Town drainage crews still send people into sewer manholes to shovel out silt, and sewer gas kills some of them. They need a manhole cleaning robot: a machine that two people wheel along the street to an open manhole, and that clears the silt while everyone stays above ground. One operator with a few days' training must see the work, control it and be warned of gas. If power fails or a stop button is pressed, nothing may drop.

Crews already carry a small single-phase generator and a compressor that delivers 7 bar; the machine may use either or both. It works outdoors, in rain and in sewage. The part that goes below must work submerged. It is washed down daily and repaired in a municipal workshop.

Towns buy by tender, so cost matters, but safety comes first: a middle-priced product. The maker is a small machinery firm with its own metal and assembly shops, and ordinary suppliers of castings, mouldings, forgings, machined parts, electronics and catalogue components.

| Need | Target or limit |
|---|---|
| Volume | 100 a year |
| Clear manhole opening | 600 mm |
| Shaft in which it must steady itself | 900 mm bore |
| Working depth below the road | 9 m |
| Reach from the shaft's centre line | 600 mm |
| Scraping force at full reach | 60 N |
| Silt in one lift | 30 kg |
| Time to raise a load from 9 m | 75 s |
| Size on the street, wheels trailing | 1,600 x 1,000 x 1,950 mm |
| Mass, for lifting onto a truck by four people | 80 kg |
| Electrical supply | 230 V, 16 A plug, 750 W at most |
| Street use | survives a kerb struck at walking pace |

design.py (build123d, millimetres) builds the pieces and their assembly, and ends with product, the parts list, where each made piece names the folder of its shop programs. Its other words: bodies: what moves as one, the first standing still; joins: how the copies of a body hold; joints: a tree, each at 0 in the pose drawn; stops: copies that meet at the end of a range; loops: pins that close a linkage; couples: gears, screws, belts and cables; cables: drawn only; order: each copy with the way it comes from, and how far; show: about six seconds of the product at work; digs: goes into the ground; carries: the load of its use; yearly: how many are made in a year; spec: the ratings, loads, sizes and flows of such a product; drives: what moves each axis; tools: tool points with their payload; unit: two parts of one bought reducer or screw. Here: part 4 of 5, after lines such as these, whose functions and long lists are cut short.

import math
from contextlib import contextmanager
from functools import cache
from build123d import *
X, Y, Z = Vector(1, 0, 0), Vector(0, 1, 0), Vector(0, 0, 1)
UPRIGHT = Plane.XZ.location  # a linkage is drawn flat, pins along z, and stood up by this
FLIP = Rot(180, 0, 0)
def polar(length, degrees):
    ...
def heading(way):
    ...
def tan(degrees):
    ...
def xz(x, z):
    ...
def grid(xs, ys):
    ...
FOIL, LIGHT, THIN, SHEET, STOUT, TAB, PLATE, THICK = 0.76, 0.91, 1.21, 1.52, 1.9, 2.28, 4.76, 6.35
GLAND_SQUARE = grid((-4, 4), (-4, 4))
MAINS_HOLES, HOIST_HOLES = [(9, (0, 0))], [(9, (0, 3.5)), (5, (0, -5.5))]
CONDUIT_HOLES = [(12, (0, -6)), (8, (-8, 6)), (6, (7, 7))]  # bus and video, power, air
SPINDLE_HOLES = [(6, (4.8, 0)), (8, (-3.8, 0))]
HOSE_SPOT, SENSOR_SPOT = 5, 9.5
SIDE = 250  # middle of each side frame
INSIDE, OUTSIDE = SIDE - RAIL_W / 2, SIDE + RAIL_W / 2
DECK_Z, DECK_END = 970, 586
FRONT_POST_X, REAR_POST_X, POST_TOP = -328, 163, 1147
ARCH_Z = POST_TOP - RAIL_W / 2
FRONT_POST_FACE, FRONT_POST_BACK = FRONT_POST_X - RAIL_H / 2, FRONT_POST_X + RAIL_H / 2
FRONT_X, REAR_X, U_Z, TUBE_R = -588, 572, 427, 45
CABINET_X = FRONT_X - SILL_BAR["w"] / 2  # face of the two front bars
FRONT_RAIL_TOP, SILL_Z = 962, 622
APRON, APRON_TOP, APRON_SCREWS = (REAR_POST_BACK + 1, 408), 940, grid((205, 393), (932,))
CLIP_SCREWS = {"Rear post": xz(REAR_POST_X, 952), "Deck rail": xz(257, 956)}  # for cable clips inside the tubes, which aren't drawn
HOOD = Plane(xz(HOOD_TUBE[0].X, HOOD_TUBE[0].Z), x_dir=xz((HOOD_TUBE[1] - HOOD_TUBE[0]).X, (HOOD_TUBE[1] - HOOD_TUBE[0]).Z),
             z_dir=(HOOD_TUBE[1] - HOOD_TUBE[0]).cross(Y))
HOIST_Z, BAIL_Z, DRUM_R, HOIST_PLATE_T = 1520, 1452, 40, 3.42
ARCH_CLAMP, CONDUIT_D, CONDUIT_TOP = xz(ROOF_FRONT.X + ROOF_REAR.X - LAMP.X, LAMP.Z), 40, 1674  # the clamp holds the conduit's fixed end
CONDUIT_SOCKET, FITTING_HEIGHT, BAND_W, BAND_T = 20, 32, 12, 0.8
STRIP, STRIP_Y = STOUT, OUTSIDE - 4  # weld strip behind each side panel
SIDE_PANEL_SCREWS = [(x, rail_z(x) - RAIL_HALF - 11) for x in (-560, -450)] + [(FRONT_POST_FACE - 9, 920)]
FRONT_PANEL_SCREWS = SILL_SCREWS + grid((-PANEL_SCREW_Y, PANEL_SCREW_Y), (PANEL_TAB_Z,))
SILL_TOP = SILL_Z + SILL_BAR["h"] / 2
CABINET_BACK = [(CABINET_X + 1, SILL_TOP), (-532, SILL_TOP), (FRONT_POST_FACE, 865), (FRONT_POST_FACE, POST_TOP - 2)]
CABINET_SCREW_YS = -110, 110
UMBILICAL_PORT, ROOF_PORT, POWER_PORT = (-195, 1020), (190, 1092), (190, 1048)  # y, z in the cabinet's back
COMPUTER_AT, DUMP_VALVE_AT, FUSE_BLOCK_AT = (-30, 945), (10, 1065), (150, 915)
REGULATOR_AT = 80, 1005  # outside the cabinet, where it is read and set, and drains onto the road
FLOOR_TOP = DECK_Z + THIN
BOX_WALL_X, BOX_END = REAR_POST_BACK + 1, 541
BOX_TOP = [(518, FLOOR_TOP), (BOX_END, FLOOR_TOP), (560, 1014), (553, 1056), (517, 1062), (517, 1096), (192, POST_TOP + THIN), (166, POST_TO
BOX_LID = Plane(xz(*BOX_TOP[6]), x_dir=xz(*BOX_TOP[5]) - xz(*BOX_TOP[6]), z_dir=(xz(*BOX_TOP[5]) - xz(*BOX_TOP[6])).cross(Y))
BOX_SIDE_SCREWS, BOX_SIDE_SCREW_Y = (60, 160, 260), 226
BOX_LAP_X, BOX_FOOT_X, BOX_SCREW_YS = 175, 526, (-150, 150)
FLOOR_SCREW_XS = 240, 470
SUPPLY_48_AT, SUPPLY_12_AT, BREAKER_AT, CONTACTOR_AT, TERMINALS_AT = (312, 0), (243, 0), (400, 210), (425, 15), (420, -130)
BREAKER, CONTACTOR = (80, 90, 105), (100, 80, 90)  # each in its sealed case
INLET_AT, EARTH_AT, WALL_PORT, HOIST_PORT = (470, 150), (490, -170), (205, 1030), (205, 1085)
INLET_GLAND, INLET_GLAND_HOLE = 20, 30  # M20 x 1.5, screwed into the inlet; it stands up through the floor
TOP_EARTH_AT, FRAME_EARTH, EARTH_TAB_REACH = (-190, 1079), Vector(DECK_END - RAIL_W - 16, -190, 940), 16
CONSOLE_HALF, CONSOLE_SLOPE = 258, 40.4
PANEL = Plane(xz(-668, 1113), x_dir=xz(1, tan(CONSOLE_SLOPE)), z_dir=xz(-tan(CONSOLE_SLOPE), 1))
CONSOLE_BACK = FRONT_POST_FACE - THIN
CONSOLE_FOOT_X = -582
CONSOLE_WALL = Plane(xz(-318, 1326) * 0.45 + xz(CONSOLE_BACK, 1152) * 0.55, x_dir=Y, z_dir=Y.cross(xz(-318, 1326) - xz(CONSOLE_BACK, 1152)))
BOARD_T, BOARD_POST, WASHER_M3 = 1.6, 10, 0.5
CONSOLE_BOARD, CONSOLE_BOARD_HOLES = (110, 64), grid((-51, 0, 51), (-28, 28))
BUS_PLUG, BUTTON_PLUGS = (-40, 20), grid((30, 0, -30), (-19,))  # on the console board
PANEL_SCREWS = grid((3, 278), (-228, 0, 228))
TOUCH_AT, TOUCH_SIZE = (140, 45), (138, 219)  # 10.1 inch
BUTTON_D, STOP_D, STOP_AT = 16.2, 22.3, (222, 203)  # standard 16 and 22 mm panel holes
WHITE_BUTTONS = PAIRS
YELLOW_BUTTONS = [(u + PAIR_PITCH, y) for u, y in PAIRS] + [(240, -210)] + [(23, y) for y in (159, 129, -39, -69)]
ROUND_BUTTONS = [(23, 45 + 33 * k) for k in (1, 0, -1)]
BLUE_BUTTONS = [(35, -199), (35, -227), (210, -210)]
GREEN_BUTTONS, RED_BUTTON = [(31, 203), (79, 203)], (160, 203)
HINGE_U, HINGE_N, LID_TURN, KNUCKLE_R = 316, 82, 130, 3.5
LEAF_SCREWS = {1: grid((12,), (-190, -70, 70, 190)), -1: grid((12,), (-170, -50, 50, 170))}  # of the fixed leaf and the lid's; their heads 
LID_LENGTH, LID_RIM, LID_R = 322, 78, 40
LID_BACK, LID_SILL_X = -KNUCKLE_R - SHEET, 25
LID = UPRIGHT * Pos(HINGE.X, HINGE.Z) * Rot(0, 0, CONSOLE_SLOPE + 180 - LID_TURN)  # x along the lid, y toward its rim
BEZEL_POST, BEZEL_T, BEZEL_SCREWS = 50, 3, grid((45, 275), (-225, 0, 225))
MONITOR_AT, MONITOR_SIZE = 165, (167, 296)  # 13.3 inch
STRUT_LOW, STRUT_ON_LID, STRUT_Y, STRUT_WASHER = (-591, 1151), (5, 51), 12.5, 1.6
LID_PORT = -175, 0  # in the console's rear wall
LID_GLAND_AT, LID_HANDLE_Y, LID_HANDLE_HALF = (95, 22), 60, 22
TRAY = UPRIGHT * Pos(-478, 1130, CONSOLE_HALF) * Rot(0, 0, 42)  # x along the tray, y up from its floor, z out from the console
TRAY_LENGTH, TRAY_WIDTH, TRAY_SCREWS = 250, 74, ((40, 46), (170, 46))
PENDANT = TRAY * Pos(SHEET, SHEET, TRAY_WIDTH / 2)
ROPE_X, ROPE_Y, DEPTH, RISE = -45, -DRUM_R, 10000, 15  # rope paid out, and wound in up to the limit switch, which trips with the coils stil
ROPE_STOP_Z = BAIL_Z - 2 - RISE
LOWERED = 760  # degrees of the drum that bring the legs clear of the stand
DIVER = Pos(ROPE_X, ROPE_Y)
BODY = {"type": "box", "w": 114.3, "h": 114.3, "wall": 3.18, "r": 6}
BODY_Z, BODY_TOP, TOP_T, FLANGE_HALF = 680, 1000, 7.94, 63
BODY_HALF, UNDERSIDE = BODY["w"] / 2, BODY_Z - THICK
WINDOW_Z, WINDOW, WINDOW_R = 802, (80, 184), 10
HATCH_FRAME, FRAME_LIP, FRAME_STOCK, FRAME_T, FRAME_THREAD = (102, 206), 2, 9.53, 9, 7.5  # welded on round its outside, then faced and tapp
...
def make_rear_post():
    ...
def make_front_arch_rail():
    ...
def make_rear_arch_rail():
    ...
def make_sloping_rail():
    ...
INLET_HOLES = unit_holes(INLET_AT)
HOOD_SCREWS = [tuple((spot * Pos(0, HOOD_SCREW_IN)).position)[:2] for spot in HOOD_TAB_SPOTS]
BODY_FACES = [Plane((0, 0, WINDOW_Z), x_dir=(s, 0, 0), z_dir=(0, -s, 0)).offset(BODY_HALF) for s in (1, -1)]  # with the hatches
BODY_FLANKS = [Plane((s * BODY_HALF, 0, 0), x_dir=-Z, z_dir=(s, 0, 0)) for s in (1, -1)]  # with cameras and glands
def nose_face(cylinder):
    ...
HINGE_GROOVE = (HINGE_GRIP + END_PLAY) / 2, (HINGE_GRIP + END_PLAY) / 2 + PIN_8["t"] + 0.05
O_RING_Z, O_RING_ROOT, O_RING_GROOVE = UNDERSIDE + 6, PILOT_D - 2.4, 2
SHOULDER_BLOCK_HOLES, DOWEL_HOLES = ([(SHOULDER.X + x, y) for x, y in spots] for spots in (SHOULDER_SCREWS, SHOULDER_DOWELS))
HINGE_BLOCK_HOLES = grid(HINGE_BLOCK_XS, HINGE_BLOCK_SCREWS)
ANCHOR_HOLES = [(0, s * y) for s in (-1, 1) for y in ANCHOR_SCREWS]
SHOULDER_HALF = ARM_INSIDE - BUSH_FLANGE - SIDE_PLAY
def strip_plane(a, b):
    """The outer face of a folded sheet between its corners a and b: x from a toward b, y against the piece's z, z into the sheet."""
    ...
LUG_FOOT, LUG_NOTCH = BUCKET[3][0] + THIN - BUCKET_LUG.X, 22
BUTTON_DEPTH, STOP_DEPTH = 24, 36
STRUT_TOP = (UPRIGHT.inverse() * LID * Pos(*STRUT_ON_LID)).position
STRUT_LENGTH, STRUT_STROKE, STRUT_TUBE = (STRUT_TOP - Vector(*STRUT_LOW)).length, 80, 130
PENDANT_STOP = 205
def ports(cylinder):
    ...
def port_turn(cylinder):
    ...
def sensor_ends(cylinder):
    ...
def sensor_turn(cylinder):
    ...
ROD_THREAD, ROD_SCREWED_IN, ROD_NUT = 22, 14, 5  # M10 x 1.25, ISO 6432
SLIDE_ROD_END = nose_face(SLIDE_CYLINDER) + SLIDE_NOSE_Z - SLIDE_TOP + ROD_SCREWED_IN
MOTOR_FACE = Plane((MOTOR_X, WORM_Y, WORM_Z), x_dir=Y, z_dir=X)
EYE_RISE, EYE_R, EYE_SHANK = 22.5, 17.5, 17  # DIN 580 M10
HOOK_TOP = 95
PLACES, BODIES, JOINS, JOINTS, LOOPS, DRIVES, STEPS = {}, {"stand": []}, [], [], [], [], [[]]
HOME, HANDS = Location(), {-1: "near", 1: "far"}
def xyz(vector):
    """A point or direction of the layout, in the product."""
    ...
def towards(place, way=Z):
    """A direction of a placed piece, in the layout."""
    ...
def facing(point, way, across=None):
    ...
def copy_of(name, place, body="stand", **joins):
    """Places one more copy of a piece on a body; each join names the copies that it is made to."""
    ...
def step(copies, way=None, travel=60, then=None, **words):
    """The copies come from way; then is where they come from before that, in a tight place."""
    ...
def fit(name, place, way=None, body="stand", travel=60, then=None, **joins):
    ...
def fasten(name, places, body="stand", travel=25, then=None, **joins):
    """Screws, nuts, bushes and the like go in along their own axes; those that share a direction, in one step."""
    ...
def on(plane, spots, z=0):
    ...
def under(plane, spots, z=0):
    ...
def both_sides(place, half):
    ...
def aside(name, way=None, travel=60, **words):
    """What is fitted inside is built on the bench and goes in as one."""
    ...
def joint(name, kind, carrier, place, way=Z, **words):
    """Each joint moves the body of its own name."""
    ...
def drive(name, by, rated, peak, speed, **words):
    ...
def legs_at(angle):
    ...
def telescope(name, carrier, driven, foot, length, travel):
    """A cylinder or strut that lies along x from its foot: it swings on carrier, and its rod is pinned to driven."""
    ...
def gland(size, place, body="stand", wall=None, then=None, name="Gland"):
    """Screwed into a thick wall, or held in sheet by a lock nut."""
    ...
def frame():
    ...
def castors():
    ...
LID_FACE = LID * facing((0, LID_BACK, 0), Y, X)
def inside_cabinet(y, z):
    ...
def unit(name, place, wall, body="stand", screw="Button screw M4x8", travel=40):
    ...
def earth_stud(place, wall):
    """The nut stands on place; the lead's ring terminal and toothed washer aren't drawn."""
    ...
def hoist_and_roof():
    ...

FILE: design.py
def cabinets():
    step([copy_of("Cabinet back", HOME)], turn={"at": xyz(xz(*CABINET_BACK[0])), "axis": xyz(-Y), "angle": 20}, path=[xyz(xz(45, 2)), xyz(Z * 700)])
    fasten("Tapping screw", on(level(SILL_TOP + THIN), grid((FRONT_X,), CABINET_SCREW_YS)), then=-X)
    for name, spot in (("Computer", COMPUTER_AT), ("Dump valve", DUMP_VALVE_AT), ("Fuse block", FUSE_BLOCK_AT)):
        unit(name, inside_cabinet(*spot), THIN)
    unit("Regulator", end(FRONT_POST_FACE).location * Pos(*REGULATOR_AT), THIN)
    for name, size, port in (("Gland", 40, UMBILICAL_PORT), ("Roof gland", 25, ROOF_PORT), ("Power gland", 25, POWER_PORT)):
        gland(size, end(FRONT_POST_FACE).location * Pos(*port), wall=THIN, name=name)
    earth_stud(Pos(FRAME_EARTH) * FLIP, TAB)
    with aside("box floor", Z, 4, then=Y):
        fit("Box floor", HOME)
        earth_stud(Pos(*EARTH_AT, FLOOR_TOP), THIN)
        for name, spot in (("Supply 48 V", SUPPLY_48_AT), ("Supply 12 V", SUPPLY_12_AT), ("Breaker", BREAKER_AT), ("Contactor", CONTACTOR_AT), ("Terminal block", TERMINALS_AT)):
            unit(name, Pos(*spot, FLOOR_TOP), THIN)
    for s in HANDS:
        fasten("Tapping screw", on(level(FLOOR_TOP), grid(FLOOR_SCREW_XS, (s * SIDE,))), then=Y * s)
    with aside("inlet", -Z, 75, then=X):
        fit("Inlet", Pos(*INLET_AT, DECK_Z) * FLIP)
        gland(INLET_GLAND, Pos(*INLET_AT, DECK_Z), name="Inlet gland")
    fasten("Button screw M4x8", on(level(FLOOR_TOP), INLET_HOLES), travel=12)
    for name, port in (("Power gland", WALL_PORT), ("Hoist gland", HOIST_PORT)):
        gland(25, end(BOX_WALL_X).location * Pos(*port) * FLIP, wall=THIN, then=Y, name=name)
    with aside("box top", -Y, 560):
        top = fit("Box top", HOME)
        fasten("Clinch nut", on(level(FLOOR_TOP + THIN), grid((BOX_FOOT_X,), BOX_SCREW_YS)), travel=8, press=[top])
        fasten("Clinch nut", under(BOX_LID, grid(BOX_SIDE_SCREWS, (-BOX_SIDE_SCREW_Y, BOX_SIDE_SCREW_Y)), -THIN), travel=8, press=[top])
        earth_stud(end(BOX_TOP[4][0] - THIN).location * Pos(*TOP_EARTH_AT) * FLIP, THIN)
    fasten("Tapping screw", on(level(POST_TOP + THIN), grid((BOX_LAP_X,), BOX_SCREW_YS)))
    fasten("Button screw M4x6", under(level(DECK_Z), grid((BOX_FOOT_X,), BOX_SCREW_YS)), travel=150, then=X)
    for s, hand in HANDS.items():
        fit(f"{hand.title()} box side", HOME, Y * s)
        fasten("Button screw M4x6", on(BOX_LID, grid(BOX_SIDE_SCREWS, (s * BOX_SIDE_SCREW_Y,)), THIN), travel=12)
    fit("Hood", HOOD.location * Pos(0, 0, TAB / 2), HOOD.z_dir)
    fasten("Tapping screw", on(HOOD, HOOD_SCREWS, TAB / 2 + LIGHT))
    for s in HANDS:
        outer = s * (OUTSIDE + THIN)
        fit("Apron", side(outer + THIN * (s < 0)).location, Y * s)
        fasten("Tapping screw", [facing((x, outer, z), Y * s) for x, z in APRON_SCREWS] + [facing(spot + Y * s * OUTSIDE, Y * s) for spot in CLIP_SCREWS.values()])


def console():
    shut = LID * Rot(0, 0, LID_TURN)
    cheeks = {s: side(s * (CONSOLE_HALF - SHEET / 2) + SHEET / 2).location for s in HANDS}
    with aside("console", PANEL.z_dir, 220):
        shell = fit("Console shell", HOME)
        fasten("Clinch nut", under(PANEL, PANEL_SCREWS, -SHEET), travel=8, press=[shell])
        near, _ = (fit(f"{hand.title()} console cheek", cheeks[s], Y * s, weld=[shell]) for s, hand in HANDS.items())
        fasten("Clinch nut", under(TRAY, TRAY_SCREWS, -SHEET), travel=8, press=[near])
        header = fit("Header", PANEL.location, PANEL.z_dir, weld=[shell])
        fixed, moving = (leaf * facing((0, 2 * s, 0), Y * -s, X) for s, leaf in ((1, shut), (-1, LID)))  # the leaves' inner faces
        fasten("Clinch nut", under(fixed, LEAF_SCREWS[1], 2 - KNUCKLE_R - SHEET), travel=8, press=[header])
        leaves = [copy_of("Hinge leaf", shut), copy_of("Lid leaf", LID, "lid")]
        step(leaves, PANEL.z_dir)
        fasten("Button screw M4x6", on(fixed, LEAF_SCREWS[1]), travel=8)
        with aside("lid", X, 100):
            lid = fit("Lid shell", LID, body="lid")
            walls = [fit(f"{hand.title()} lid cheek", LID * Pos(0, 0, -s * (CONSOLE_HALF - SHEET / 2) - SHEET / 2), Y * s, "lid", weld=[lid]) for s, hand in HANDS.items()]
            fit("Lid sill", LID * end(LID_SILL_X).location, -X, "lid", 90, weld=[lid, *walls])
            step([copy_of("Stand-off M4", at, "lid", press=[lid]) for at in on(LID_FACE, BEZEL_SCREWS)], X)
            fasten("Clinch nut", under(LID_FACE, LEAF_SCREWS[-1]), "lid", 8, press=[lid])
        fasten("Button screw M4x6", on(moving, LEAF_SCREWS[-1]), "lid", 8)
        step([copy_of("Stand-off M3", at, press=[shell]) for at in under(CONSOLE_WALL, CONSOLE_BOARD_HOLES)], CONSOLE_WALL.z_dir, 14)
    joint("lid", "hinge", "stand", LID, range=[0, LID_TURN], holds_by=leaves)  # weight and struts shut it with 5.8 N m at most, the hinge holds 7
    fasten("Tapping screw", on(level(FRONT_RAIL_TOP + SHEET), grid((CONSOLE_FOOT_X,), CABINET_SCREW_YS)) + under(end(CONSOLE_BACK - SHEET), grid(CABINET_SCREW_YS, (ARCH_Z,))))
    gland(25, CONSOLE_WALL.location * Pos(*LID_PORT), wall=SHEET)
    board = CONSOLE_WALL.location * Pos(0, 0, -BOARD_POST) * FLIP
    fasten("Console board", [board])
    fasten("Board screw", on(board, CONSOLE_BOARD_HOLES, BOARD_T), travel=10)
    for s, hand in HANDS.items():
        foot = UPRIGHT * Pos(*STRUT_LOW, -s * (CONSOLE_HALF + STRUT_WASHER + STRUT_Y)) * Rot(0, 0, heading(STRUT_TOP - Vector(*STRUT_LOW)))
        head = foot * Pos(STRUT_LENGTH, 0)
        for eye, body in ((foot, "stand"), (head, "lid")):
            fasten("Large washer M6", [facing(eye.position - Y * s * (STRUT_Y + STRUT_WASHER), Y * s)], body)
        step([copy_of("Strut tube", foot, f"{hand} strut barrel"), copy_of("Strut rod", head, f"{hand} strut rod")], Y * s, 40)
        for eye, body in ((foot, "stand"), (head, "lid")):
            stud = facing(eye.position - Y * s * STRUT_Y, Y * s)
            fasten("Strut stud", [stud], body, 40)
            fasten("Nut M6", [stud * Pos(0, 0, -STRUT_WASHER - SHEET) * FLIP], body, 40, PANEL.z_dir if body == "stand" else -X)
        telescope(f"{hand} strut", "stand", "lid", foot, STRUT_LENGTH, (STRUT_LENGTH - STRUT_STROKE, STRUT_LENGTH))
    fit("Lid handle", LID * Pos(LID_LENGTH, LID_HANDLE_Y), Z, "lid")
    fasten("Button screw M4x8", under(LID * end(LID_LENGTH - SHEET).location, grid((LID_HANDLE_Y,), (-LID_HANDLE_HALF, LID_HANDLE_HALF))), "lid")
    gland(25, LID * Pos(*LID_GLAND_AT, CONSOLE_HALF), "lid", SHEET, name="White gland")
    with aside("monitor", -X, 90):
        bezel = fit("Bezel", LID_FACE * Pos(0, 0, BEZEL_POST), body="lid")
        fit("Monitor", LID_FACE * Pos(MONITOR_AT, 0, BEZEL_POST), X, "lid", glue=[bezel])
    fasten("Button screw M4x10", on(LID_FACE, BEZEL_SCREWS, BEZEL_POST + BEZEL_T), "lid")
    fit("Edge trim", LID, towards(LID, Y), "lid", 20, clamp=[lid, *walls])
    with aside("button panel", PANEL.z_dir, 45):
        panel = fit("Button panel", PANEL.location)
        fit("Touch screen", PANEL.location * Pos(*TOUCH_AT), -PANEL.z_dir, glue=[panel])
        for name, spots in (("White button", WHITE_BUTTONS), ("Yellow button", YELLOW_BUTTONS), ("Round button", ROUND_BUTTONS), ("Blue button", BLUE_BUTTONS),
                            ("Green button", GREEN_BUTTONS), ("Red button", [RED_BUTTON]), ("Stop button", [STOP_AT])):
            fasten(name, on(PANEL, spots, TAB), travel=45, snap=[panel])
    fasten("Button screw M4x6", on(PANEL, PANEL_SCREWS, TAB))
    tray = fit("Pendant tray", TRAY, -Y)
    fasten("Button screw M4x6", on(TRAY, TRAY_SCREWS, SHEET))
    step([copy_of("Pendant", PENDANT, rests=[tray]), copy_of("Pendant stop", PENDANT * facing((PENDANT_STOP, 40, 0), Y))], towards(TRAY, Y), 70)
    fit("Front panel", end(CABINET_X - LIGHT).location, -X)
    fasten("Tapping screw", under(end(CABINET_X - LIGHT), FRONT_PANEL_SCREWS))
    for s in HANDS:
        outer = s * (STRIP_Y + STRIP + THIN)
        fit("Side panel", side(outer + THIN * (s < 0)).location, Y * s)
        fasten("Tapping screw", [facing((x, outer, z), Y * s) for x, z in SIDE_PANEL_SCREWS])


# ---------------------------------------------------------------- the diving unit
FLAT = DIVER * UPRIGHT  # the arm's plane
RAMS, SENSORS = {}, {}


def pin(name, place, body, then=None):
    """Pushed in from the +z side of place, and held by a clip."""
    size, grip = PINS[name]
    shank = fit(name, place * Pos(0, 0, grip / 2), towards(place), body, grip + (20 if then else 6), then)
    clip = place * Pos(0, 0, -grip / 2 - END_PLAY - size["t"] - 0.02)
    fit(f"Clip {size['groove']}", clip, -towards(clip, X), body, 0.75 * size["clip"], snap=[shank])


def spacers(name, place, inner, body, way):
    step([copy_of(name, at, body) for at in both_sides(place, inner + SIDE_PLAY / 2)], way, 30)


def ram(name, kind, cylinder, plane, foot, head, carrier, flip=HOME, mirrored=False):
    """Places a cylinder between two pins of a flat linkage, and bushes its rod's eye. Gives its barrel and rod, and the places of its two eyes."""
    length = (head - foot).length
    rear = RAMS[name] = plane * Pos(foot) * Rot(0, 0, heading(head - foot)) * flip
    front = rear * Pos(length, 0)
    telescope(name, carrier, name, rear, length, (cylinder["closed"], cylinder["closed"] + cylinder["stroke"]))
    parts = [copy_of(f"{kind} barrel", rear, f"{name} barrel"), copy_of(f"{kind} rod", front, f"{name} rod")]
    SENSORS[name] = rear * sensor_turn(cylinder) * Rot(-2 * cylinder["sensor"] * mirrored, 0, 0)
    step([*parts, copy_of(f"{kind} sensor", SENSORS[name], f"{name} barrel", clamp=parts[:1])])
    fasten(f"Plain bush {cylinder['pins'][1]['d']}", [front * Pos(0, 0, -BUSH_LENGTH / 2)], f"{name} rod", press=parts[1:])
    return parts, rear, front


def guarded(name, guard, cylinder, rear):
    """The guard's fork goes over the cylinder's nose."""
    fit(guard, rear, -towards(rear, Y), f"{name} barrel")
    fasten("Nose nut", [rear * end(nose_face(cylinder) + THIN).location], f"{name} barrel", 140)


def fork(place, body, screw="Button screw M5x10", then=None):
    fit("Cylinder fork", place * Rot(0, 90, 0), Z, body, 20)
    fasten(screw, on(place * facing((0, FORK["wall"], 0), Y, X), grid(FORK_SCREWS, (0,))), body, 45 if then else 25, then)


def camera(name, place, body, screw):
    fit(name, place, towards(place), body, 20)
    fasten(screw, on(place, CAMERA_HOLES, 3), body, 12)


def diver_body():
    tube = fit("Body tube", DIVER, body="diver")
    island = DIVER * facing((0, ISLAND_Y, ISLAND_Z), -Y, X)
    fit("Valve bridge", island * Pos(0, 0, -BRIDGE_T), -Z, "diver", 110, weld=[tube])
    top = fit("Top plate", DIVER * Pos(0, 0, BODY_TOP), Z, "diver", weld=[tube])
    for way in LEG_WAYS:
        fit("Coil arm", DIVER * Rot(0, 0, way), Z, "diver", 20, weld=[top])
    with aside("body floor", -Z):
        floor = fit("Bottom plate", DIVER * Pos(0, 0, UNDERSIDE), body="diver", weld=[tube])
        fit("Spindle boss", DIVER * Pos(0, 0, UNDERSIDE), Z, "diver", weld=[floor])
    for face, flank in zip(BODY_FACES, BODY_FLANKS):
        fit("Hatch frame", DIVER * face.location, face.z_dir, "diver", weld=[tube])
        fit("Camera pad", DIVER * flank.location * Pos(-BODY_CAMERA_Z, 0), flank.z_dir, "diver", weld=[tube])
    deck = DIVER * Pos(0, 0, BODY_TOP + TOP_T)
    eye = fasten("Lifting eye", [deck], "diver")
    fasten("Bonded seal M10", [deck * Pos(0, 0, -TOP_T) * FLIP], "diver", 340)
    fasten("Dome nut M10", [deck * Pos(0, 0, -TOP_T - BONDED_SEAL) * FLIP], "diver", 340)  # locks and seals the eye; a socket reaches it through the spindle's seat
    with aside("spindle", -Z):
        fit("Spindle", DIVER, body="diver")
        fit("O-ring 33", DIVER * Pos(0, 0, O_RING_Z), Z, "diver", 20)
        gland(SPINDLE_GLAND, DIVER * Pos(0, 0, SPINDLE_TOP), "diver", name="Two-way gland")
    fasten("Cap screw M6x20", under(DIVER, FLANGE_SCREWS, UNDERSIDE - FLANGE_T), "diver")
    fit("O-ring 33", DIVER * Pos(0, 0, HUB_TOP + HUB_SEAL_GAP / 2), -Z, "diver", 160)
    fit("Key", DIVER, X, "diver", 15)
    for flank in BODY_FLANKS:
        camera("Body camera", DIVER * flank.location * Pos(-BODY_CAMERA_Z, 0, THICK), "diver", "Button screw M4x8")
        gland(BODY_GLAND, DIVER * flank.location * Pos(-BODY_GLAND_Z, 0), "diver", BODY["wall"], -Y, "Seven-way gland")
        gland(VENT, DIVER * flank.location * Pos(-VENT_Z, 0), "diver", BODY["wall"], Y, "Non-return valve")
    unit("Valve island", island, BRIDGE_T, "diver", "Button screw M4x10", 60)
    valves, board = (DIVER * face.offset(FRAME_T).location for face in BODY_FACES)
    for face, hatch in zip(BODY_FACES, (valves, board)):
        with aside("valve hatch" if hatch is valves else "board hatch", face.z_dir):
            if hatch is valves:
                fit("Valve hatch", hatch, body="diver")
            else:
                fit("Board hatch", hatch, body="diver")
                fasten("Board spacer", under(hatch, MOTOR_BOARD_HOLES), "diver")
                fasten("Sealing washer M3", on(hatch, MOTOR_BOARD_HOLES, PLATE), "diver")
                fasten("Button screw M3x10", on(hatch, MOTOR_BOARD_HOLES, PLATE + WASHER_M3), "diver")
                seat = hatch * Pos(0, 0, -BOARD_POST) * FLIP
                fasten("Motor board", [seat], "diver")
                fasten("Board screw", on(seat, MOTOR_BOARD_HOLES, BOARD_T), "diver")
            fit("Hatch O-ring", hatch * Pos(0, 0, SEAL_GROOVE[1] / 2), -face.z_dir, "diver")
        fasten("Button screw M4x10", on(hatch, HATCH_SCREWS, PLATE), "diver")
    gland(CONDUIT_D, deck * Pos(*TOP_GLAND_AT), "diver")
    fasten("Gas pod", [deck * Pos(*GAS_POD_AT)], "diver")
    step([copy_of("Hook", deck * Pos(0, 0, EYE_RISE + EYE_R), "diver", linked=eye)], path=[xyz(Z * -11), xyz(Y * 40)])
    fit("Rope stop", DIVER * Pos(0, 0, ROPE_STOP_Z), -Z, "diver", 20)


def turret():
    motor = DIVER * MOTOR_FACE.location
    joint("swing", "hinge", "diver", DIVER * Pos(0, 0, UPPER_BEARING_Z), range=[-180, 180], after=legs_at(LEGS_CLEAR))
    joint("worm", "hinge", "swing", motor)
    with aside("turret", -Z, 170):
        housing = fit("Swing housing", DIVER, body="swing")
        for z, way in ((UPPER_BEARING_Z, Z), (LOWER_BEARING_Z, -Z)):
            step([copy_of("Bearing outer ring", DIVER * Pos(0, 0, z), "swing", press=[housing]), copy_of("Bearing inner ring", DIVER * Pos(0, 0, z), "diver")], way, 40)
            if z == UPPER_BEARING_Z:
                fit("Bearing spacer", DIVER * Pos(0, 0, LOWER_BEARING_Z + BEARING_W), -Z, "diver")
        fit("Lip seal", DIVER * Pos(0, 0, SEAL_Z), -Z, "swing", press=[housing])
        with aside("seal sleeve", -Z):
            fit("Seal sleeve", DIVER * Pos(0, 0, SLEEVE_Z), body="diver")
            fit("O-ring 25", DIVER * Pos(0, 0, LOWER_BEARING_Z - O_RING_GROOVE / 2), Z, "diver", 10)
        fit("O-ring 42", DIVER * Pos(0, 0, (UPPER_BEARING_Z + BEARING_W + HOUSING_TOP - GEARBOX_PILOT) / 2), Z, "swing", 10)
        table = fit("Turret plate", DIVER * Pos(0, 0, TURRET_Z - THICK), -Z, "swing")
        fasten("Grommet", on(DIVER, [HOSE_HOLE_AT], TURRET_Z), "swing", press=[table])
        for x, s in zip(HINGE_BLOCK_XS, HANDS):
            seat = DIVER * facing((x, 0, BUCKET_HINGE.Y), Y, Z)
            bar = fit("Hinge block", seat, -Z, "swing")
            fasten("Flanged bush 8", [DIVER * facing((x + s * HINGE_BLOCK_T / 2, y, BUCKET_HINGE.Y), X * s) for y in (-BUCKET_HINGE.X, BUCKET_HINGE.X)], "swing", press=[bar])
        fasten("Button screw M5x16", on(DIVER, HINGE_BLOCK_HOLES, TURRET_Z), "swing")
        bar = fit("Shoulder block", FLAT * Pos(SHOULDER), Z, "swing")
        fasten("Flanged bush 12", both_sides(FLAT * Pos(SHOULDER), SHOULDER_HALF), "swing", press=[bar])
        fasten("Dowel", under(DIVER, DOWEL_HOLES, TURRET_Z - THICK + DOWEL_LENGTH), "swing", press=[bar])
        fasten("Cap screw M6x25", under(DIVER, SHOULDER_BLOCK_HOLES, TURRET_Z - THICK), "swing", 30)
        for s in HANDS:
            plane = DIVER * Rot(0, 0, 90 * s) * UPRIGHT
            fit("Anchor block", plane, Z, "swing")
            for z in (ANCHOR_HALF, -ANCHOR_HALF - PLATE):
                fit("Anchor plate", plane * Pos(0, 0, z), towards(plane) * z, "swing", 20)
            fasten("Button screw M6x16", [at for x in ANCHOR_SCREWS for at in both_sides(plane * Pos(x, ANCHOR_SCREW_Z), ANCHOR_HALF + PLATE)], "swing")
            seat = DIVER * Pos(SKIRT_X, 0, TURRET_Z - THICK) * Rot(0, 0, 90 - 90 * s)
            fit("Turret skirt", seat, -Z, "swing")
            fasten("Button screw M4x6", under(seat, SKIRT_SCREWS, -SHEET), "swing")
        fasten("Button screw M6x16", under(DIVER, ANCHOR_HOLES, TURRET_Z - THICK), "swing")
        seat = FLAT * Pos(SHOULDER_FOOT.X, TURRET_Z, -SHOULDER_CYLINDER_Y)
        fit("Fork packer", seat, Z, "swing", 20)
        fork(seat * Pos(0, FORK_PACKER["h"]), "swing", "Button screw M5x25")
        with aside("shoulder cylinder", Z):
            parts, rear, _ = ram("shoulder", "Shoulder cylinder", SHOULDER_CYLINDER, FLAT * Pos(0, 0, -SHOULDER_CYLINDER_Y), SHOULDER_FOOT, SHOULDER + CRANK, "swing", FLIP)
        drive("shoulder", parts, 44, 50, 45)  # each cylinder is rated at its weakest angle, at 7 and 8 bar, less a tenth for friction
        pin("Fork pin", rear, "swing")
        unit("Arm valve island", DIVER * Pos(*TURRET_VALVES_AT, TURRET_Z), THICK, "swing", "Button screw M4x12")
        unit("Junction box", DIVER * Pos(*JUNCTION_BOX_AT, TURRET_Z) * Rot(0, 0, 90), THICK, "swing", "Button screw M4x12")
        camera("Arm camera", DIVER * Pos(*ARM_CAMERA_AT, TURRET_Z) * Rot(0, 0, 180), "swing", "Button screw M4x8")
        with aside("gear motor", Z, 40):
            step([copy_of("Gearbox", DIVER, "swing"), copy_of("Worm wheel", DIVER, "diver"), copy_of("Worm", motor, "worm")])
            stepper = copy_of("Stepper", motor, "swing"), copy_of("Stepper rotor", motor, "worm")
            step(stepper, X, 40)
            fasten("Cap screw M5x16", on(motor, MOTOR_SCREWS, 5), "swing")
            fasten("Hose clip", on(DIVER, CLIP_SCREW_SPOTS, GEARBOX_TOP), "swing")
            fasten("Button screw M5x12", on(DIVER, CLIP_SCREW_SPOTS, GEARBOX_TOP + CLIP_FOOT), "swing")
        fasten("Cap screw M5x80", under(DIVER, HOUSING_SCREWS, TURRET_Z - THICK), "swing", 90)
    fasten("Tab washer", [DIVER * Pos(0, 0, SLEEVE_Z) * FLIP], "diver")
    fasten("Spindle nut", [DIVER * Pos(0, 0, SLEEVE_Z - TAB_WASHER_T) * FLIP], "diver")
    drive("swing", stepper, 13, 16, 30)  # 1.5 N m, 15 to 1, a worm of 70%; it runs backward, so a pole turns a dead turret clear of the legs with 20 N


def arm():
    root, wrist, guide = FLAT * Pos(SHOULDER), FLAT * Pos(WRIST), FLAT * Pos(SHOULDER.X, GUIDE_Z)
    down = RAMS["extension"] = FLAT * Pos(SHOULDER.X, SLIDE_NOSE_Z + nose_face(SLIDE_CYLINDER)) * Rot(0, 0, -90) * FLIP
    rods = [(SHOULDER.X, y) for y in (-GUIDE_Y, GUIDE_Y)]
    joint("shoulder", "hinge", "swing", root, -Z, range=[0, SHOULDER_RANGE], after={"swing": 90})
    joint("extension", "slide", "shoulder", down, X, range=[0, SLIDE_CYLINDER["stroke"]])
    joint("scoop", "hinge", "extension", wrist, range=list(SCOOP_RANGE), after={"shoulder": 30})
    with aside("arm", -X, 120):
        bar = fit("Guide block", guide, body="shoulder")
        fasten("Guide bush", under(DIVER, rods, GUIDE_TOP - GUIDE_BLOCK["h"]), "shoulder", press=[bar])
        with aside("slide cylinder", Z, 70):
            parts = copy_of("Slide cylinder barrel", down, "shoulder"), copy_of("Slide cylinder rod", down * Pos(SLIDE_ROD_END, 0), "extension")
            step(parts)
            fasten("Nose nut", under(DIVER, [(SHOULDER.X, 0)], GUIDE_TOP + NOSE_NUT), "shoulder", 70)
        fasten("Rod nut", under(DIVER, [(SHOULDER.X, 0)], SLIDE_TOP + ROD_NUT), "extension")  # locks the rod in the slide block
        drive("extension", parts, 260, 300, 100)
        bar = fit("Slide block", wrist, -Z, "extension")
        fasten("Flanged bush 8", both_sides(wrist, SLIDE_HALF), "extension", press=[bar])
        fasten("Mast dowel", [at for spot in MAST_DOWELS for at in both_sides(wrist * Pos(*spot), SLIDE_HALF + MAST_T - MAST_DOWEL_LENGTH)], "extension", press=[bar])
        fasten("Guide rod", on(DIVER, rods, SLIDE_TOP), "extension", 50)
        fasten("Cap screw M6x45", under(DIVER, rods, SLIDE_TOP - SLIDE_BLOCK["h"]), "extension", 50)
        for (s, hand), rod in zip(HANDS.items(), rods):
            with aside(f"{hand} upper guide", Z, 190):
                bar = fit("Upper guide", FLAT * Pos(SHOULDER.X, UPPER_GUIDE_Z) * Rot(0, 90 + 90 * s, 0), body="shoulder")
                fasten("Guide bush", on(DIVER, [rod], UPPER_GUIDE_Z + UPPER_GUIDE["h"] / 2), "shoulder", press=[bar])
        for z in (SLIDE_HALF, -SLIDE_HALF - MAST_T):
            fit("Mast", wrist * Pos(0, 0, z), -Y * z, "extension", 20)
        fasten("Button screw M5x12", [at for spot in MAST_SCREWS for at in both_sides(wrist * Pos(*spot), SLIDE_HALF + MAST_T)], "extension")
        with aside("scoop", -Z):
            blade = fit("Scoop", wrist, body="scoop")
            for z in (LEG_INSIDE, -LEG_INSIDE - MAST_T):
                fit("Scoop lug", wrist * Pos(0, 0, z), towards(wrist * strip_plane(*SCOOP[:2]).location) + Z, "scoop", weld=[blade])
        pin("Wrist pin", wrist, "scoop")
        with aside("scoop cylinder", X):
            parts, rear, front = ram("scoop", "Scoop cylinder", SCOOP_CYLINDER, wrist, MAST_TOP, HORN, "extension")
        drive("scoop", parts, 10.5, 12, 90)
        spacers("Mast spacer", rear, SCOOP_CYLINDER["eye"] / 2, "extension", X)
        pin("Mast pin", rear, "extension")
        spacers("Eye spacer", front, ROD_EYE_W / 2, "scoop", X)
        pin("Horn pin", front, "scoop")
        for z in (ARM_INSIDE, -ARM_INSIDE - PLATE):
            fit("Arm plate", root * Pos(0, 0, z), -Y * z, "shoulder", 20)
        fasten("Button screw M5x12", [at for spot in UPPER_GUIDE_SCREWS for at in both_sides(root * Pos(*spot), ARM_INSIDE + PLATE)], "shoulder")
        fit("Arm cover", root * Rot(0, 0, -90), -X, "shoulder")
        fasten("Button screw M5x16", [at for spot in GUIDE_SCREWS for at in both_sides(root * Pos(*spot), ARM_HALF)], "shoulder")
    pin("Shoulder pin", root * FLIP, "shoulder")
    crank = root * Pos(CRANK)
    fit("Crank spacer", crank * Pos(0, 0, -ARM_INSIDE - PLATE - SIDE_PLAY / 2) * FLIP, Z, "shoulder", 20)
    pin("Crank pin", crank * Pos(0, 0, ARM_INSIDE + PLATE - PINS["Crank pin"][1] / 2) * FLIP, "shoulder")

def bucket(s):
    hand, name = HANDS[s].title(), f"{HANDS[s]} bucket"
    plane = DIVER * Rot(0, 0, 90 * s) * UPRIGHT
    half = plane * Pos(BUCKET_HINGE) * Rot(0, 0, BUCKET_FLARE)
    joint(name, "hinge", "swing", half, range=[0, BUCKET_RANGE])
    with aside(name, path=[xyz(Y * s * 16), xyz((Y * s - Z) * 45)]):  # the teeth mesh on the last, level move
        shell = fit(f"{hand} bucket shell", half, body=name)
        fit("Bucket end", half * Pos(0, 0, s * (BUCKET_START - SHEET / 2) - SHEET / 2), -X, name, weld=[shell])
        fit(f"{hand} bucket nose", half, X, name, weld=[shell])
        seat = half * Pos(BUCKET_LUG) * Rot(0, 0, -90)
        doubler = fit("Lug pad", half * end(BUCKET[3][0]).location, towards(half, X), name, weld=[shell])
        lugs = [fit("Bucket lug", seat * Pos(0, 0, z), towards(half, X), name, weld=[doubler]) for z in (CLEVIS_INSIDE, -CLEVIS_INSIDE - TAB)]
        fit("Lug cover", seat, towards(half, X), name, weld=lugs)
    axis = facing((half * Pos(0, 0, s * (BUCKET_START + BUCKET_END) / 2)).position, X, Z)
    shank = fit("Hinge pin", axis, X, name, HINGE_GRIP + 10)
    for clip in both_sides(axis, HINGE_GROOVE[0] + 0.02):
        fit("Clip 6", clip, -towards(clip, X), name, 0.75 * PIN_8["clip"], snap=[shank])
    for at in both_sides(seat, ROD_EYE_W / 2 + SIDE_PLAY / 2):  # through the cover's notch, then aside
        fit("Clevis spacer", at, -towards(at), name, CLEVIS_INSIDE - LUG_NOTCH / 2 + 0.4, then=towards(half, Y) + towards(half, X) * 0.3)
    with aside(f"{name} cylinder", path=[xyz(Z * 24), xyz(Y * s * 90)]):
        parts, rear, front = ram(name, "Bucket cylinder", BUCKET_CYLINDER, plane, BUCKET_ANCHOR, BUCKET_EYE, "swing", FLIP, s > 0)
        guarded(name, "Bucket guard", BUCKET_CYLINDER, rear)
    drive(name, parts, 49, 56, 30)  # closing; sludge stands no higher than the shell's slots, and then opens it with 32 N m
    pin("Anchor pin", rear, "swing")
    pin("Clevis pin", front, name)


def leg(k, way, angle):
    name, plane = f"leg {k}", DIVER * Rot(0, 0, way) * UPRIGHT
    root = plane * Pos(LEG_ROOT)
    link, out = root * Rot(0, 0, angle - 90), towards(plane, X)
    axle = link * Pos(LEG_LENGTH, 0)
    joint(name, "hinge", "diver", root, range=[limit - angle for limit in LEG_RANGE], after={"drum": LOWERED})
    joint(f"{name} wheel", "hinge", name, axle)
    bar = fit("Root block", root, out, "diver")
    fasten("Flanged bush 8", both_sides(root, ROOT_HALF), "diver", 14, press=[bar])
    fasten("Cap screw M6x20", on(DIVER * Rot(0, 0, way), grid((LEG_ROOT.X,), ROOT_SCREWS), BODY_TOP + TOP_T), "diver")
    fork(plane * Pos(LEG_FOOT.X, BODY_Z), "diver", then=out)
    with aside(f"{name} cylinder", out):
        parts, rear, front = ram(name, "Leg cylinder", LEG_CYLINDER, plane, LEG_FOOT, LEG_ROOT + LEG_LUG.rotate(Axis.Z, angle - 90), "diver", mirrored=tan(way) < 0)
        guarded(name, "Leg guard", LEG_CYLINDER, rear)
    drive(name, parts, 14, 16, 30)  # spreading
    pin("Fork pin", rear, "diver", out)
    with aside(name, towards(link, Y), 120):
        fit("Leg cover", link, body=name)
        for z in (LEG_INSIDE, -LEG_INSIDE - PLATE):
            fit("Leg plate", link * Pos(0, 0, z), -towards(link, Y), name, 90)
        fasten("Button screw M4x12", both_sides(link * Pos(*LEG_COVER_SCREW), LEG_HALF), name)
        fasten("Lock nut M4", both_sides(link * Pos(*LEG_COVER_SCREW), -LEG_INSIDE), name, 10, -towards(link, Y))
        step([copy_of("Leg wheel hub", axle, f"{name} wheel"), copy_of("Leg wheel tyre", axle, f"{name} wheel")], towards(link, X), 90)
        pin("Wheel pin", axle, name)
    pin("Leg pin", link, name)
    spacers("Eye spacer", front, ROD_EYE_W / 2, name, -towards(link, Y))
    pin("Leg rod pin", front, name)


frame()
castors()
hoist_and_roof()
cabinets()
console()
with aside("diving unit", -Z, 1100):
    diver_body()
    turret()
    arm()
    for hand in HANDS:
        bucket(hand)
    for number, pose in enumerate(zip(LEG_WAYS, LEG_ANGLES), 1):
        leg(number, *pose)

# ================================================================ cables and hoses
CABLES = []


def cable(d, *stretches, bend=None, socket=0, finish="black rubber"):
    """Each stretch is a body and its corners; the cable runs straight between the corners and is bent round each. Its ends go on straight, into sockets of that depth."""
    corners = [(body, Vector(point)) for body, *points in stretches for point in points]
    legs = [b - a for (_, a), (_, b) in zip(corners, corners[1:])]
    room = [leg.length / (1 if k in (0, len(legs) - 1) else 2) for k, leg in enumerate(legs)]
    through = [(*corners[0], legs[0])]
    for k, (body, corner) in enumerate(corners[1:-1]):
        reach = min(room[k], room[k + 1], (bend or 3.5 * d) * tan(legs[k].get_angle(legs[k + 1]) / 2))
        through += [(body, corner - legs[k].normalized() * reach, legs[k]), (body, corner + legs[k + 1].normalized() * reach, legs[k + 1])]
    through.append((*corners[-1], legs[-1]))
    through = [(through[0][0], through[0][1] - legs[0].normalized() * socket, legs[0]), *through, (through[-1][0], through[-1][1] + legs[-1].normalized() * socket, legs[-1])]
    kept = [through[0]] + [b for a, b in zip(through, through[1:]) if (b[1] - a[1]).length > 1]
    CABLES.append({"d": d, "finish": finish, "through": [[body, xyz(point), xyz(way.normalized())] for body, point, way in kept]})


def points(place, *corners):
    return [(place * Pos(*corner)).position for corner in corners]


def port(name, cylinder, k, way, lead=22):
    """The last stretch of a hose, into port k of a cylinder."""
    elbow = Vector(ports(cylinder)[k], cylinder["d"] / 2 + PORT_HEIGHT - 5)
    elbow = (port_turn(cylinder) * Pos(elbow)).position
    return "shoulder" if name == "extension" else f"{name} barrel", *points(RAMS[name], elbow + way * (5 + lead), elbow + way * 5)


def sensor(name, cylinder, k, lead=14):
    """The last stretch of a lead, into the top of a cylinder's sensor, at its foot end or its rod end."""
    top = Vector(sensor_ends(cylinder)[k] + SENSOR_W * (1 - 2 * k), cylinder["d"] / 2 - 1 + SENSOR_H)
    return f"{name} barrel", *points(SENSORS[name], top + Y * lead, top)


def through(place, bores, k, *heights):
    """Points on the axis of hole k in a gland's insert."""
    return points(place, *[(*bores[k][1], z) for z in heights])


# The rope, and the conduit that is stacked round it: 11.3 m from the clamp on the tower to the gland, for 10.7 at full depth. It is sold coiled and keeps that set. The stack rides on the
# diving unit's coil arms, in flat layers that are wound inward and outward in turn, so that each turn lifts off the top as the unit goes down. Threaded on the rope, the turns settle back
# in their order as it comes up, and no slack stays in the shaft. The corrugations are left off
HOOK_Z = BODY_TOP + TOP_T + EYE_RISE + EYE_R + HOOK_TOP
CABLES.append({"d": 3, "finish": "steel", "through": [[body, xyz((ROPE_X, ROPE_Y, z)), xyz(-Z)] for body, z in (("stand", HOIST_Z - 14), ("stand", BAIL_Z), ("diver", ROPE_STOP_Z - 18), ("diver", HOOK_Z))]})
COIL_FOOT = COIL_SEAT + CONDUIT_D / 2


def coil_corner(quarter):
    layer, wound = divmod(quarter + 0.5, 8)
    r = COIL_R - COIL_PITCH * (8 - wound if layer % 2 else wound) / 4
    return Vector(r, r).rotate(Axis.Z, -90 * quarter) + Vector(*COIL_AT, COIL_FOOT + COIL_PITCH * (COIL_LAYERS - layer))


COIL = points(DIVER, *map(coil_corner, range(8 * COIL_LAYERS - 3)))
COIL_TAIL = points(DIVER, *[(*spot, COIL_FOOT) for spot in ((123, -126), (-250, -122), (-110, 290), (138, 184), TOP_GLAND_AT)])
CABINET_GLAND, TOP_GLAND = end(FRONT_POST_FACE).location * Pos(*UMBILICAL_PORT), DIVER * Pos(*TOP_GLAND_AT, BODY_TOP + TOP_T)
CONDUIT_END = FITTING_HEIGHT - CONDUIT_SOCKET  # from here on, cables and hose run inside it
cable(CONDUIT_D, ("stand", *points(CABINET_GLAND, (0, 0, FITTING_HEIGHT)), (-195, *UMBILICAL_PORT), (-272, -216, 1340), *[(ARCH_CLAMP.X, y, CONDUIT_TOP) for y in (-180, 170)]),
      ("diver", (-270, 176, COIL[0].Z), *COIL, *COIL_TAIL, *points(TOP_GLAND, (0, 0, FITTING_HEIGHT))), bend=200, socket=CONDUIT_SOCKET, finish="black plastic")
for a, b in zip(COIL, COIL[1:]):  # the conduit's steel clips, on the rear and the near side of each outer turn, are drawn with it and without their screws
    middle, run = (a + b) / 2, (b - a).normalized() * BAND_W / 2
    if run.X + run.Y < 0 and (b - a).length > 2 * (COIL_R - COIL_PITCH):
        cable(CONDUIT_D + 2 * BAND_T, ("diver", middle - run, middle + run), finish="stainless steel")
cable(25, ("lid", *points(LID, (*LID_GLAND_AT, CONSOLE_HALF + 22), (*LID_GLAND_AT, CONSOLE_HALF + 100))),
      ("stand", (-390, -352, 1380), (-380, -172, 1406), (-224, -176, 1384), *points(CONSOLE_WALL.location, (*LID_PORT, 100), (*LID_PORT, 22))), bend=90, finish="black plastic")
cable(8, ("stand", *points(PENDANT, (262, 20, 0), (305, 20, 0)), (-208, -318, 1290), (-235, -322, 1132), (-322, -290, 1136), (-302, -264, 1230), (-250, -250, 1510), (-205, -108, 1580),
          (70, -108, 1582), (70, -36, 1582)), bend=70)

# Mains, in the rear box and up to the hoist.
(INLET_X, INLET_Y), X48, X12 = INLET_AT, SUPPLY_48_AT[0], SUPPLY_12_AT[0]


def terminal(dx, dy, lead):
    """The last stretch of a lead, into the entry in the terminal block's cover."""
    return points(Pos(*TERMINALS_AT, FLOOR_TOP + 44), (dx, dy, lead), (dx, dy, 0))


def fused(dy, dz, lead):
    """The same into the fuse block's cover."""
    return points(inside_cabinet(*FUSE_BLOCK_AT) * Pos(0, 0, 38), (-dy, dz, lead), (-dy, dz, 0))


def entry(at, size, way, along, height, lead=24):
    """The same into a wall of a sealed case."""
    wall = Vector(*at, FLOOR_TOP + height) + way * abs(way.dot(Vector(size))) / 2 + Z.cross(way) * along
    return [wall + way * lead, wall]


cable(9, ("stand", (INLET_X, INLET_Y, DECK_Z - 20), (INLET_X, INLET_Y, 1060), (505, 210, 1060), *entry(BREAKER_AT, BREAKER, X, 0, 28, 65)))
cable(6, ("stand", *entry(BREAKER_AT, BREAKER, -Y, 0, 28, 40)[::-1], (400, 125, 1085), *terminal(-3.5, 2, 70)))
cable(3, ("stand", (448, -145, 985), (470, -145, 1000), (*EARTH_AT, 1010), (*EARTH_AT, DECK_Z + 12)), finish="green plastic")
cable(3, ("stand", (448, -165, 992), (465, -165, 992), (465, *TOP_EARTH_AT), (BOX_TOP[4][0] - 12, *TOP_EARTH_AT)), finish="green plastic")
cable(3, ("stand", (*EARTH_AT, DECK_Z - 2.2), (*EARTH_AT, FRAME_EARTH.Z - 32), FRAME_EARTH - Z * 32, FRAME_EARTH + Z * (TAB - 12)), finish="green plastic")
cable(6, ("stand", *terminal(3.5, 2, 40)[::-1], (500, -120, 1055), *entry(CONTACTOR_AT, CONTACTOR, X, -15, 28, 25)))
cable(6, ("stand", *terminal(0, -4, 36)[::-1], (360, -175, 1045), (X12, -165, 990), (X12, -109.5, 990)))
cable(6, ("stand", *entry(CONTACTOR_AT, CONTACTOR, -X, 25, 54)[::-1], (352, -148, 1010), (X48, -148, 990), (X48, -109.5, 990)))
cable(4, ("stand", (X12 + 15, 109.5, 1000), (X12 + 15, 132, 1014), (365, 100, 1030), *entry(CONTACTOR_AT, CONTACTOR, Y, 30, 50)))
HOIST_GLAND = end(BOX_WALL_X).location * Pos(*HOIST_PORT) * FLIP
for k, (along, dz) in enumerate(((0, -4), (-22, 6))):  # the hoist's mains, and the pair of the pendant's stop button: up the far diagonal, hoop and knee brace
    cable(HOIST_HOLES[k][0], ("stand", *entry(CONTACTOR_AT, CONTACTOR, -X, along, 60 + 2 * dz, 85)[::-1], *through(HOIST_GLAND, HOIST_HOLES, k, -94, 64 - dz), (96 + dz, 232, 1240 - dz), (202 + dz, 230, 1318 - dz),
                              (168 + dz, 230, 1506), (146 + dz, 104, 1582 + dz), (70, 104, 1582 + dz), (70, 36, 1582 + dz)))

# 48 V, 12 V, the stop circuit and the hoist relay's pair run forward along the far side.
for (dy, dz), start, finish_at in zip(GLAND_SQUARE, ([*entry(CONTACTOR_AT, CONTACTOR, Y, 10, 38, 26)[::-1], (350, 100, 1020), (300, 200, 1026)], [(X48, 109.5, 990), (X48, 140, 990), (290, 196, 1034)],
                                                     [*entry(CONTACTOR_AT, CONTACTOR, Y, -10, 20, 46)[::-1], (346, 112, 996), (330, 210, 1026)], [(X12, 109.5, 990), (X12, 140, 990), (320, 170, 988), (320, 222, 1026)]),
                                      ([(-410, 186, 1044), (-424, 10, 965), (-396.6, 10, 965)], [(-425, 186, 1052), *fused(0, 7.5, 36)],
                                       [(-470, 194, 1044), *points(PANEL.location, (*STOP_AT, -80), (*STOP_AT, TAB - STOP_DEPTH))], [(-434, 194, 1052), (-454, 158, 1030), *fused(0, 0, 46)])):
    (y, z), (v, w) = WALL_PORT, POWER_PORT
    cable(6, ("stand", *start, (250, y + dy, z + dz), (130, y + dy, z + dz), (60, 262 + dy, 985 + dz), (-110, 262 + dy, 985 + dz), (-250, v + dy, w + dz), *finish_at))

# From the fuse block to the computer, the dump valve and the conduit.
cable(6, ("stand", *fused(-7, 0, 32)[::-1], (-425, 90, 912), (-375, 85, 912), (-375, 45, 912)))
cable(4, ("stand", *fused(-6, 6, 22)[::-1], (-410, 62, 960), (-375, 62, 1025), (-375, 10, 1025), (-375, 10, 1050)))
cable(8, ("stand", *fused(-2, -8, 40)[::-1], (-425, -130, 876), (-425, -215, 930), *through(CABINET_GLAND, CONDUIT_HOLES, 1, -80, CONDUIT_END)))

# Roof camera and lamps; the camera's lead comes from the computer.
for dy, dz, finish_at in ((-4, -4, [(-205, 110, 1585), (-210, -100, 1585), (-170, -185, 1580), (-117, -185, 1580)]), (4, -4, [(-150, 170, 1590), (-40, 165, 1555), (-7, 165, 1555)]),
                          (-4, 4, [(-212, 100, 1560), (-206, -100, 1548), (25, -100, 1548), (25, -120, 1548)]),
                          (4, 4, [(-150, 110, 1630), (110, 110, 1630), (128, 40, 1596), (178, 36, 1600), (172, 10, 1680), (190, 10, 1680)])):
    y, z = ROOF_PORT[0] + dy, ROOF_PORT[1] + dz
    start = [(-396.6, 30, 935), (-450, 30, 935)] if dy < 0 > dz else fused(6, (dy + 2 * dz) / 2 - 1, 60)[::-1]
    cable(4, ("stand", *start, (-450, y, z), (-290, y, z), (-295 + dz, 226 + dy, 1200), (-236 + dz, 226 + dy, 1520), *finish_at))

# Console: a two-core lead to each button, board, screens, and the feed of the conduit.
BOARD_FACE = CONSOLE_WALL.location * Pos(0, 0, -BOARD_POST - BOARD_T) * FLIP
BUTTON_ROWS = (GREEN_BUTTONS + [RED_BUTTON], YELLOW_BUTTONS[-4:-2] + ROUND_BUTTONS + YELLOW_BUTTONS[-2:], [*BLUE_BUTTONS, *WHITE_BUTTONS, *YELLOW_BUTTONS[:-4]])
for row, spots in enumerate(BUTTON_ROWS):
    for u, y in spots:
        trunk = 200 - 150 * row
        cable(4, ("stand", *points(PANEL.location, (u, y, TAB - BUTTON_DEPTH), (u, y, -48), (250, trunk * 0.8, -60)), *points(BOARD_FACE, (*BUTTON_PLUGS[row], 40), (*BUTTON_PLUGS[row], 0))), finish="grey plastic")
cable(4, ("stand", *points(PANEL.location, (GREEN_BUTTONS[0][0], GREEN_BUTTONS[0][1] + 5, TAB - BUTTON_DEPTH), (GREEN_BUTTONS[0][0], STOP_AT[1] + 7, -66), (STOP_AT[0], STOP_AT[1] + 7, -66),
                           (STOP_AT[0], STOP_AT[1] + 7, TAB - STOP_DEPTH))))  # reset
cable(5, ("stand", *points(BOARD_FACE, (*BUS_PLUG, 0), (*BUS_PLUG, 60)), (-430, -60, 1060), (-430, -60, 975), (-396.6, -60, 975)))
cable(6, ("stand", *points(PANEL.location, (*TOUCH_AT, -24), (*TOUCH_AT, -90)), (-450, -30, 1050), (-450, -30, 945), (-396.6, -30, 945)))
cable(10, ("stand", (-396.6, -80, 945), (-440, -80, 945), (-440, -170, 1150), *points(CONSOLE_WALL.location, (*LID_PORT, -90), (*LID_PORT, 22))))
cable(10, ("lid", *points(LID, (*LID_GLAND_AT, CONSOLE_HALF + 22), (*LID_GLAND_AT, 200), (MONITOR_AT, 26, 170), (MONITOR_AT, 26, 118))))
cable(12, ("stand", (-375, -105, 945), (-375, -150, 945), (-450, -190, 930), *through(CABINET_GLAND, CONDUIT_HOLES, 0, -100, CONDUIT_END)))
cable(6, ("stand", (FRONT_POST_FACE - 16, *REGULATOR_AT), (-405, *REGULATOR_AT), (-405, 90, 1062), (-368, 64, 1062), (-368, 40, 1062)), finish="blue plastic")
cable(6, ("stand", (-368, -20, 1065), (-368, -90, 1065), (-420, -150, 1050), *through(CABINET_GLAND, CONDUIT_HOLES, 2, -70, CONDUIT_END)), finish="blue plastic")

# In the diver's body, where every lead to the board has the slack that lets its hatch stand 60 off to be unplugged, and through the spindle to the turret.
BOARD_Y, ISLAND_TOP, ISLAND_PORT_Y = BODY_HALF + FRAME_T - BOARD_POST - BOARD_T, ISLAND_Z + ISLAND[1] / 2, ISLAND_Y - ISLAND[2] / 2


def plug(spot, y, aside=0):
    """The straight run from y into a socket of the motor board."""
    return (aside - spot[0], y, WINDOW_Z - spot[1]), (aside - spot[0], BOARD_Y, WINDOW_Z - spot[1])


cable(12, ("diver", *through(TOP_GLAND, CONDUIT_HOLES, 0, CONDUIT_END, -30), *points(DIVER, (0, -44, 940), *plug(UMBILICAL_PLUG, -44, 4))))
cable(8, ("diver", *through(TOP_GLAND, CONDUIT_HOLES, 1, CONDUIT_END, -30), *points(DIVER, (-14, -24, 945), *plug(UMBILICAL_PLUG, -30, -8))))
cable(6, ("diver", *through(TOP_GLAND, CONDUIT_HOLES, 2, CONDUIT_END, -55), *points(DIVER, (-8, 16, 905), (-8, 16, VENT_Z + 4), (-14, -2, VENT_Z - 8), (-14, ISLAND_Y, VENT_Z - 8))), finish="blue plastic")
cable(6, ("diver", *points(DIVER, (20, ISLAND_Y, VENT_Z), (20, 0, VENT_Z), (BODY_HALF - VENT_REACH, 0, VENT_Z))), finish="blue plastic")  # the legs' exhaust
cable(4, ("diver", *points(DIVER, (*GAS_POD_AT, BODY_TOP + TOP_T - 9), (-28, -30, 955), (-35, 30, 940), (-20, -30, 905), *plug(GAS_PLUG, -30))))
cable(5, ("diver", *points(DIVER, (-28, ISLAND_Y, 735), (-28, 12, 735), (-32, 16, 815), (0, 32, 822), *plug(VALVE_PLUG, 36))))
HOSE_X, LEAD_X = (x for _, (x, _) in SPINDLE_HOLES)  # side by side in the spindle; the loop under it takes up the swing's twist
cable(6, ("diver", *points(DIVER, (HOSE_X, ISLAND_Y, 738), (HOSE_X, 0, 738), (HOSE_X, 0, 450))),
      ("swing", *points(DIVER, (HOSE_HOLE_AT[0] - HOSE_X, 0, 450), (HOSE_HOLE_AT[0] - HOSE_X, 0, 560), (54, 10, 600), (93, -2, 600), (93, -2, TURRET_Z + 48))), finish="blue plastic")
cable(8, ("diver", *points(DIVER, *plug(TURRET_PLUG, 26)[::-1], (42, 38, 786), (34, 12, 812), (LEAD_X, 0, 804), (LEAD_X, 0, 440))),
      ("swing", *points(DIVER, (HOSE_HOLE_AT[0] - LEAD_X, 0, 440), (HOSE_HOLE_AT[0] - LEAD_X, 0, 560), (35, -48, 560), (-24, -50, 540), (-36, -24, 540), (JUNCTION_BOX_AT[0] + 25, -24, 540))))
for s, socket in zip(HANDS, CAMERA_PLUGS):
    cable(4, ("diver", *points(DIVER, *plug(socket, 28)[::-1], (s * 30, 28, 900), (s * 30, 0, 900), (s * 30, 0, BODY_GLAND_Z), (s * (BODY_HALF + 57), 0, BODY_GLAND_Z),
                               (s * (BODY_HALF + 33), 0, 775), (s * (BODY_HALF + 33), 0, BODY_CAMERA_Z + 11))))
for k, way in enumerate(LEG_WAYS, 1):
    s, t = (math.copysign(1, c) for c in tuple(polar(1, way))[:2])
    for which, outside, last in ((0, [(102, 30, 790)], (Z * s * t, 26)), (1, [], ((Y + Z * s * t).normalized(), 12))):
        x, y, z = s * ISLAND_PORT_PITCH * (3 - 2 * which - t / 2), t * HOSE_SPOT, BODY_GLAND_Z + HOSE_SPOT * (2 * which - 1)
        inside = (x, ISLAND_PORT_Y, ISLAND_TOP), (x, ISLAND_PORT_Y, ISLAND_TOP + 11), (x, y, z), (s * 104, y, z)
        cable(6, ("diver", *points(DIVER, *inside, *[(s * u, t * v, w) for u, v, w in outside])), port(f"leg {k}", LEG_CYLINDER, which, *last))
    y = t * SENSOR_SPOT
    inside = *plug(SENSOR_PLUGS[s > 0], 28, 2 * t * s)[::-1], (s * (40 + 2 * t), 28, 885 - 4 * t), (s * 38, y, 885 - 4 * t), (s * 38, y, BODY_GLAND_Z), (s * 90, y, BODY_GLAND_Z)
    cable(3, ("diver", *points(DIVER, *inside, (s * 80, t * 46, 834))), sensor(f"leg {k}", LEG_CYLINDER, 1))


# From the turret's junction box to the motor, the camera and the valves, and from the valves to the cylinders.
def junction(dx, dy, lead=20):
    """The last stretch of a lead, into the junction box's cover."""
    return points(DIVER * Pos(*JUNCTION_BOX_AT, TURRET_Z + 30), (dx, dy, lead), (dx, dy, 0))


def outlet(name, which, *corners):
    k, s = ARM_VALVES[name]
    x, y, z = TURRET_VALVES_AT[0] + k * VALVE_PITCH, TURRET_VALVES_AT[1] + s * (36 + VALVE_FITTING), TURRET_Z + VALVE_PORT_ZS[which]
    return "swing", *points(DIVER, (x, y, z), (x, y + s * (25 - 7 * which), z), *corners)


def node(k, *corners):
    """The first stretch of a sensor's lead, out of input k in the end of the arm's island."""
    x, y, z = TURRET_VALVES_AT[0] + len(ARM_VALVES) * VALVE_PITCH / 2 + 3, TURRET_VALVES_AT[1] + 16 * k - 24, TURRET_Z + 14
    return "swing", *points(DIVER, (x, y, z), (x + 11 + 4 * (k in (1, 2)), y, z), *corners)


cable(7, ("swing", *points(DIVER, (MOTOR_X + 86, WORM_Y, WORM_Z), (174, WORM_Y, WORM_Z), (168, -30, 662), (-60, -52, 654), (-68, -20, 630)), *junction(16, -12, 30)), bend=24, finish="grey plastic")
cable(4, ("swing", *points(DIVER, (-90, -72, 562), (-68, -72, 584), (-60, -50, 584)), *junction(16, -24, 26)))
cable(5, ("swing", *points(DIVER, (66, -56, 536), (30, -62, 536), (-40, -56, 572)), *junction(18, 2, 20)))
cable(6, outlet("shoulder", 0, (166, 30, 642)), port("shoulder", SHOULDER_CYLINDER, 0, Y, 42))
cable(6, outlet("shoulder", 1, (136, 32, 612), (74, 64, 608), (40, 72, 636)), port("shoulder", SHOULDER_CYLINDER, 1, Y, 44))
cable(6, outlet("near bucket", 0, (42, -102, 534), (40, -92, 654)), port("near bucket", BUCKET_CYLINDER, 0, Y, 54))
cable(6, outlet("near bucket", 1, (88, -100, 566), (48, -114, 570), (40, -104, 612), (0, -104, 612)), port("near bucket", BUCKET_CYLINDER, 1, -X, 60))
cable(6, outlet("far bucket", 0, (132, 44, 642), (50, 82, 648)), port("far bucket", BUCKET_CYLINDER, 0, Y, 54))
cable(6, outlet("far bucket", 1, (120, 32, 626), (46, 90, 626), (0, 96, 616)), port("far bucket", BUCKET_CYLINDER, 1, -X, 60))
for which, y in enumerate((0, -14)):
    row, z = CLIP_SCREW_SPOTS[0][1] + CLIP_HOSES[1 - which], GEARBOX_TOP + CLIP_RISE
    cable(6, outlet("extension", which, (98, 40 - 8 * which, z), (56, row, z), (-56, row, z), (-140, y + 10, 660), (-218, y, 628)),
          ("shoulder", *points(DIVER, (SHOULDER.X - 23, y, 540), *[(SHOULDER.X - 23, y, 400)] * which)), port("extension", SLIDE_CYLINDER, which, -X, 12 + 20 * which), bend=50)
    cable(6, outlet("scoop", which, (62, -94 + 6 * which, 584 + 8 * which), (-64, -74, 576 + 14 * which), (-100, -106 - 7 * which, 520)),
          ("shoulder", *points(DIVER, (-95, -83 - 7 * which, 300 - 20 * which), (-88, -45, 300 - 20 * which))), port("scoop", SCOOP_CYLINDER, which, Z, 26), bend=30)
cable(3, node(0, (160, -86, 530), (110, -104, 526), (34, -112, 534), (28, -122, 650)), sensor("near bucket", BUCKET_CYLINDER, 0, 24))
cable(3, node(1, (166, -88, 530), (110, -108, 526), (50, -108, 560), (-62, -82, 566), (-100, -119, 520)), ("shoulder", *points(DIVER, (-98, -96, 270), (-104, -52, 270))), sensor("scoop", SCOOP_CYLINDER, 1, 28))
cable(3, node(2, (168, 94, 530), (34, 104, 530), (28, 122, 650)), sensor("far bucket", BUCKET_CYLINDER, 0, 24))
cable(3, node(3, (156, 54, 584)), sensor("shoulder", SHOULDER_CYLINDER, 0, 14))


def copies(name, piece):
    return [place * piece for place in PLACES[name]]


if __name__ == "__main__":
    assembly = Compound(children=[
        *copies("Front post", make_front_post()),  # Front post
        *copies("Rear post", make_rear_post()),  # Rear post
        *copies("Front arch rail", make_front_arch_rail()),  # Front arch rail
        *copies("Rear arch rail", make_rear_arch_rail()),  # Rear arch rail
        *copies("Sloping rail", make_sloping_rail()),  # Sloping rail
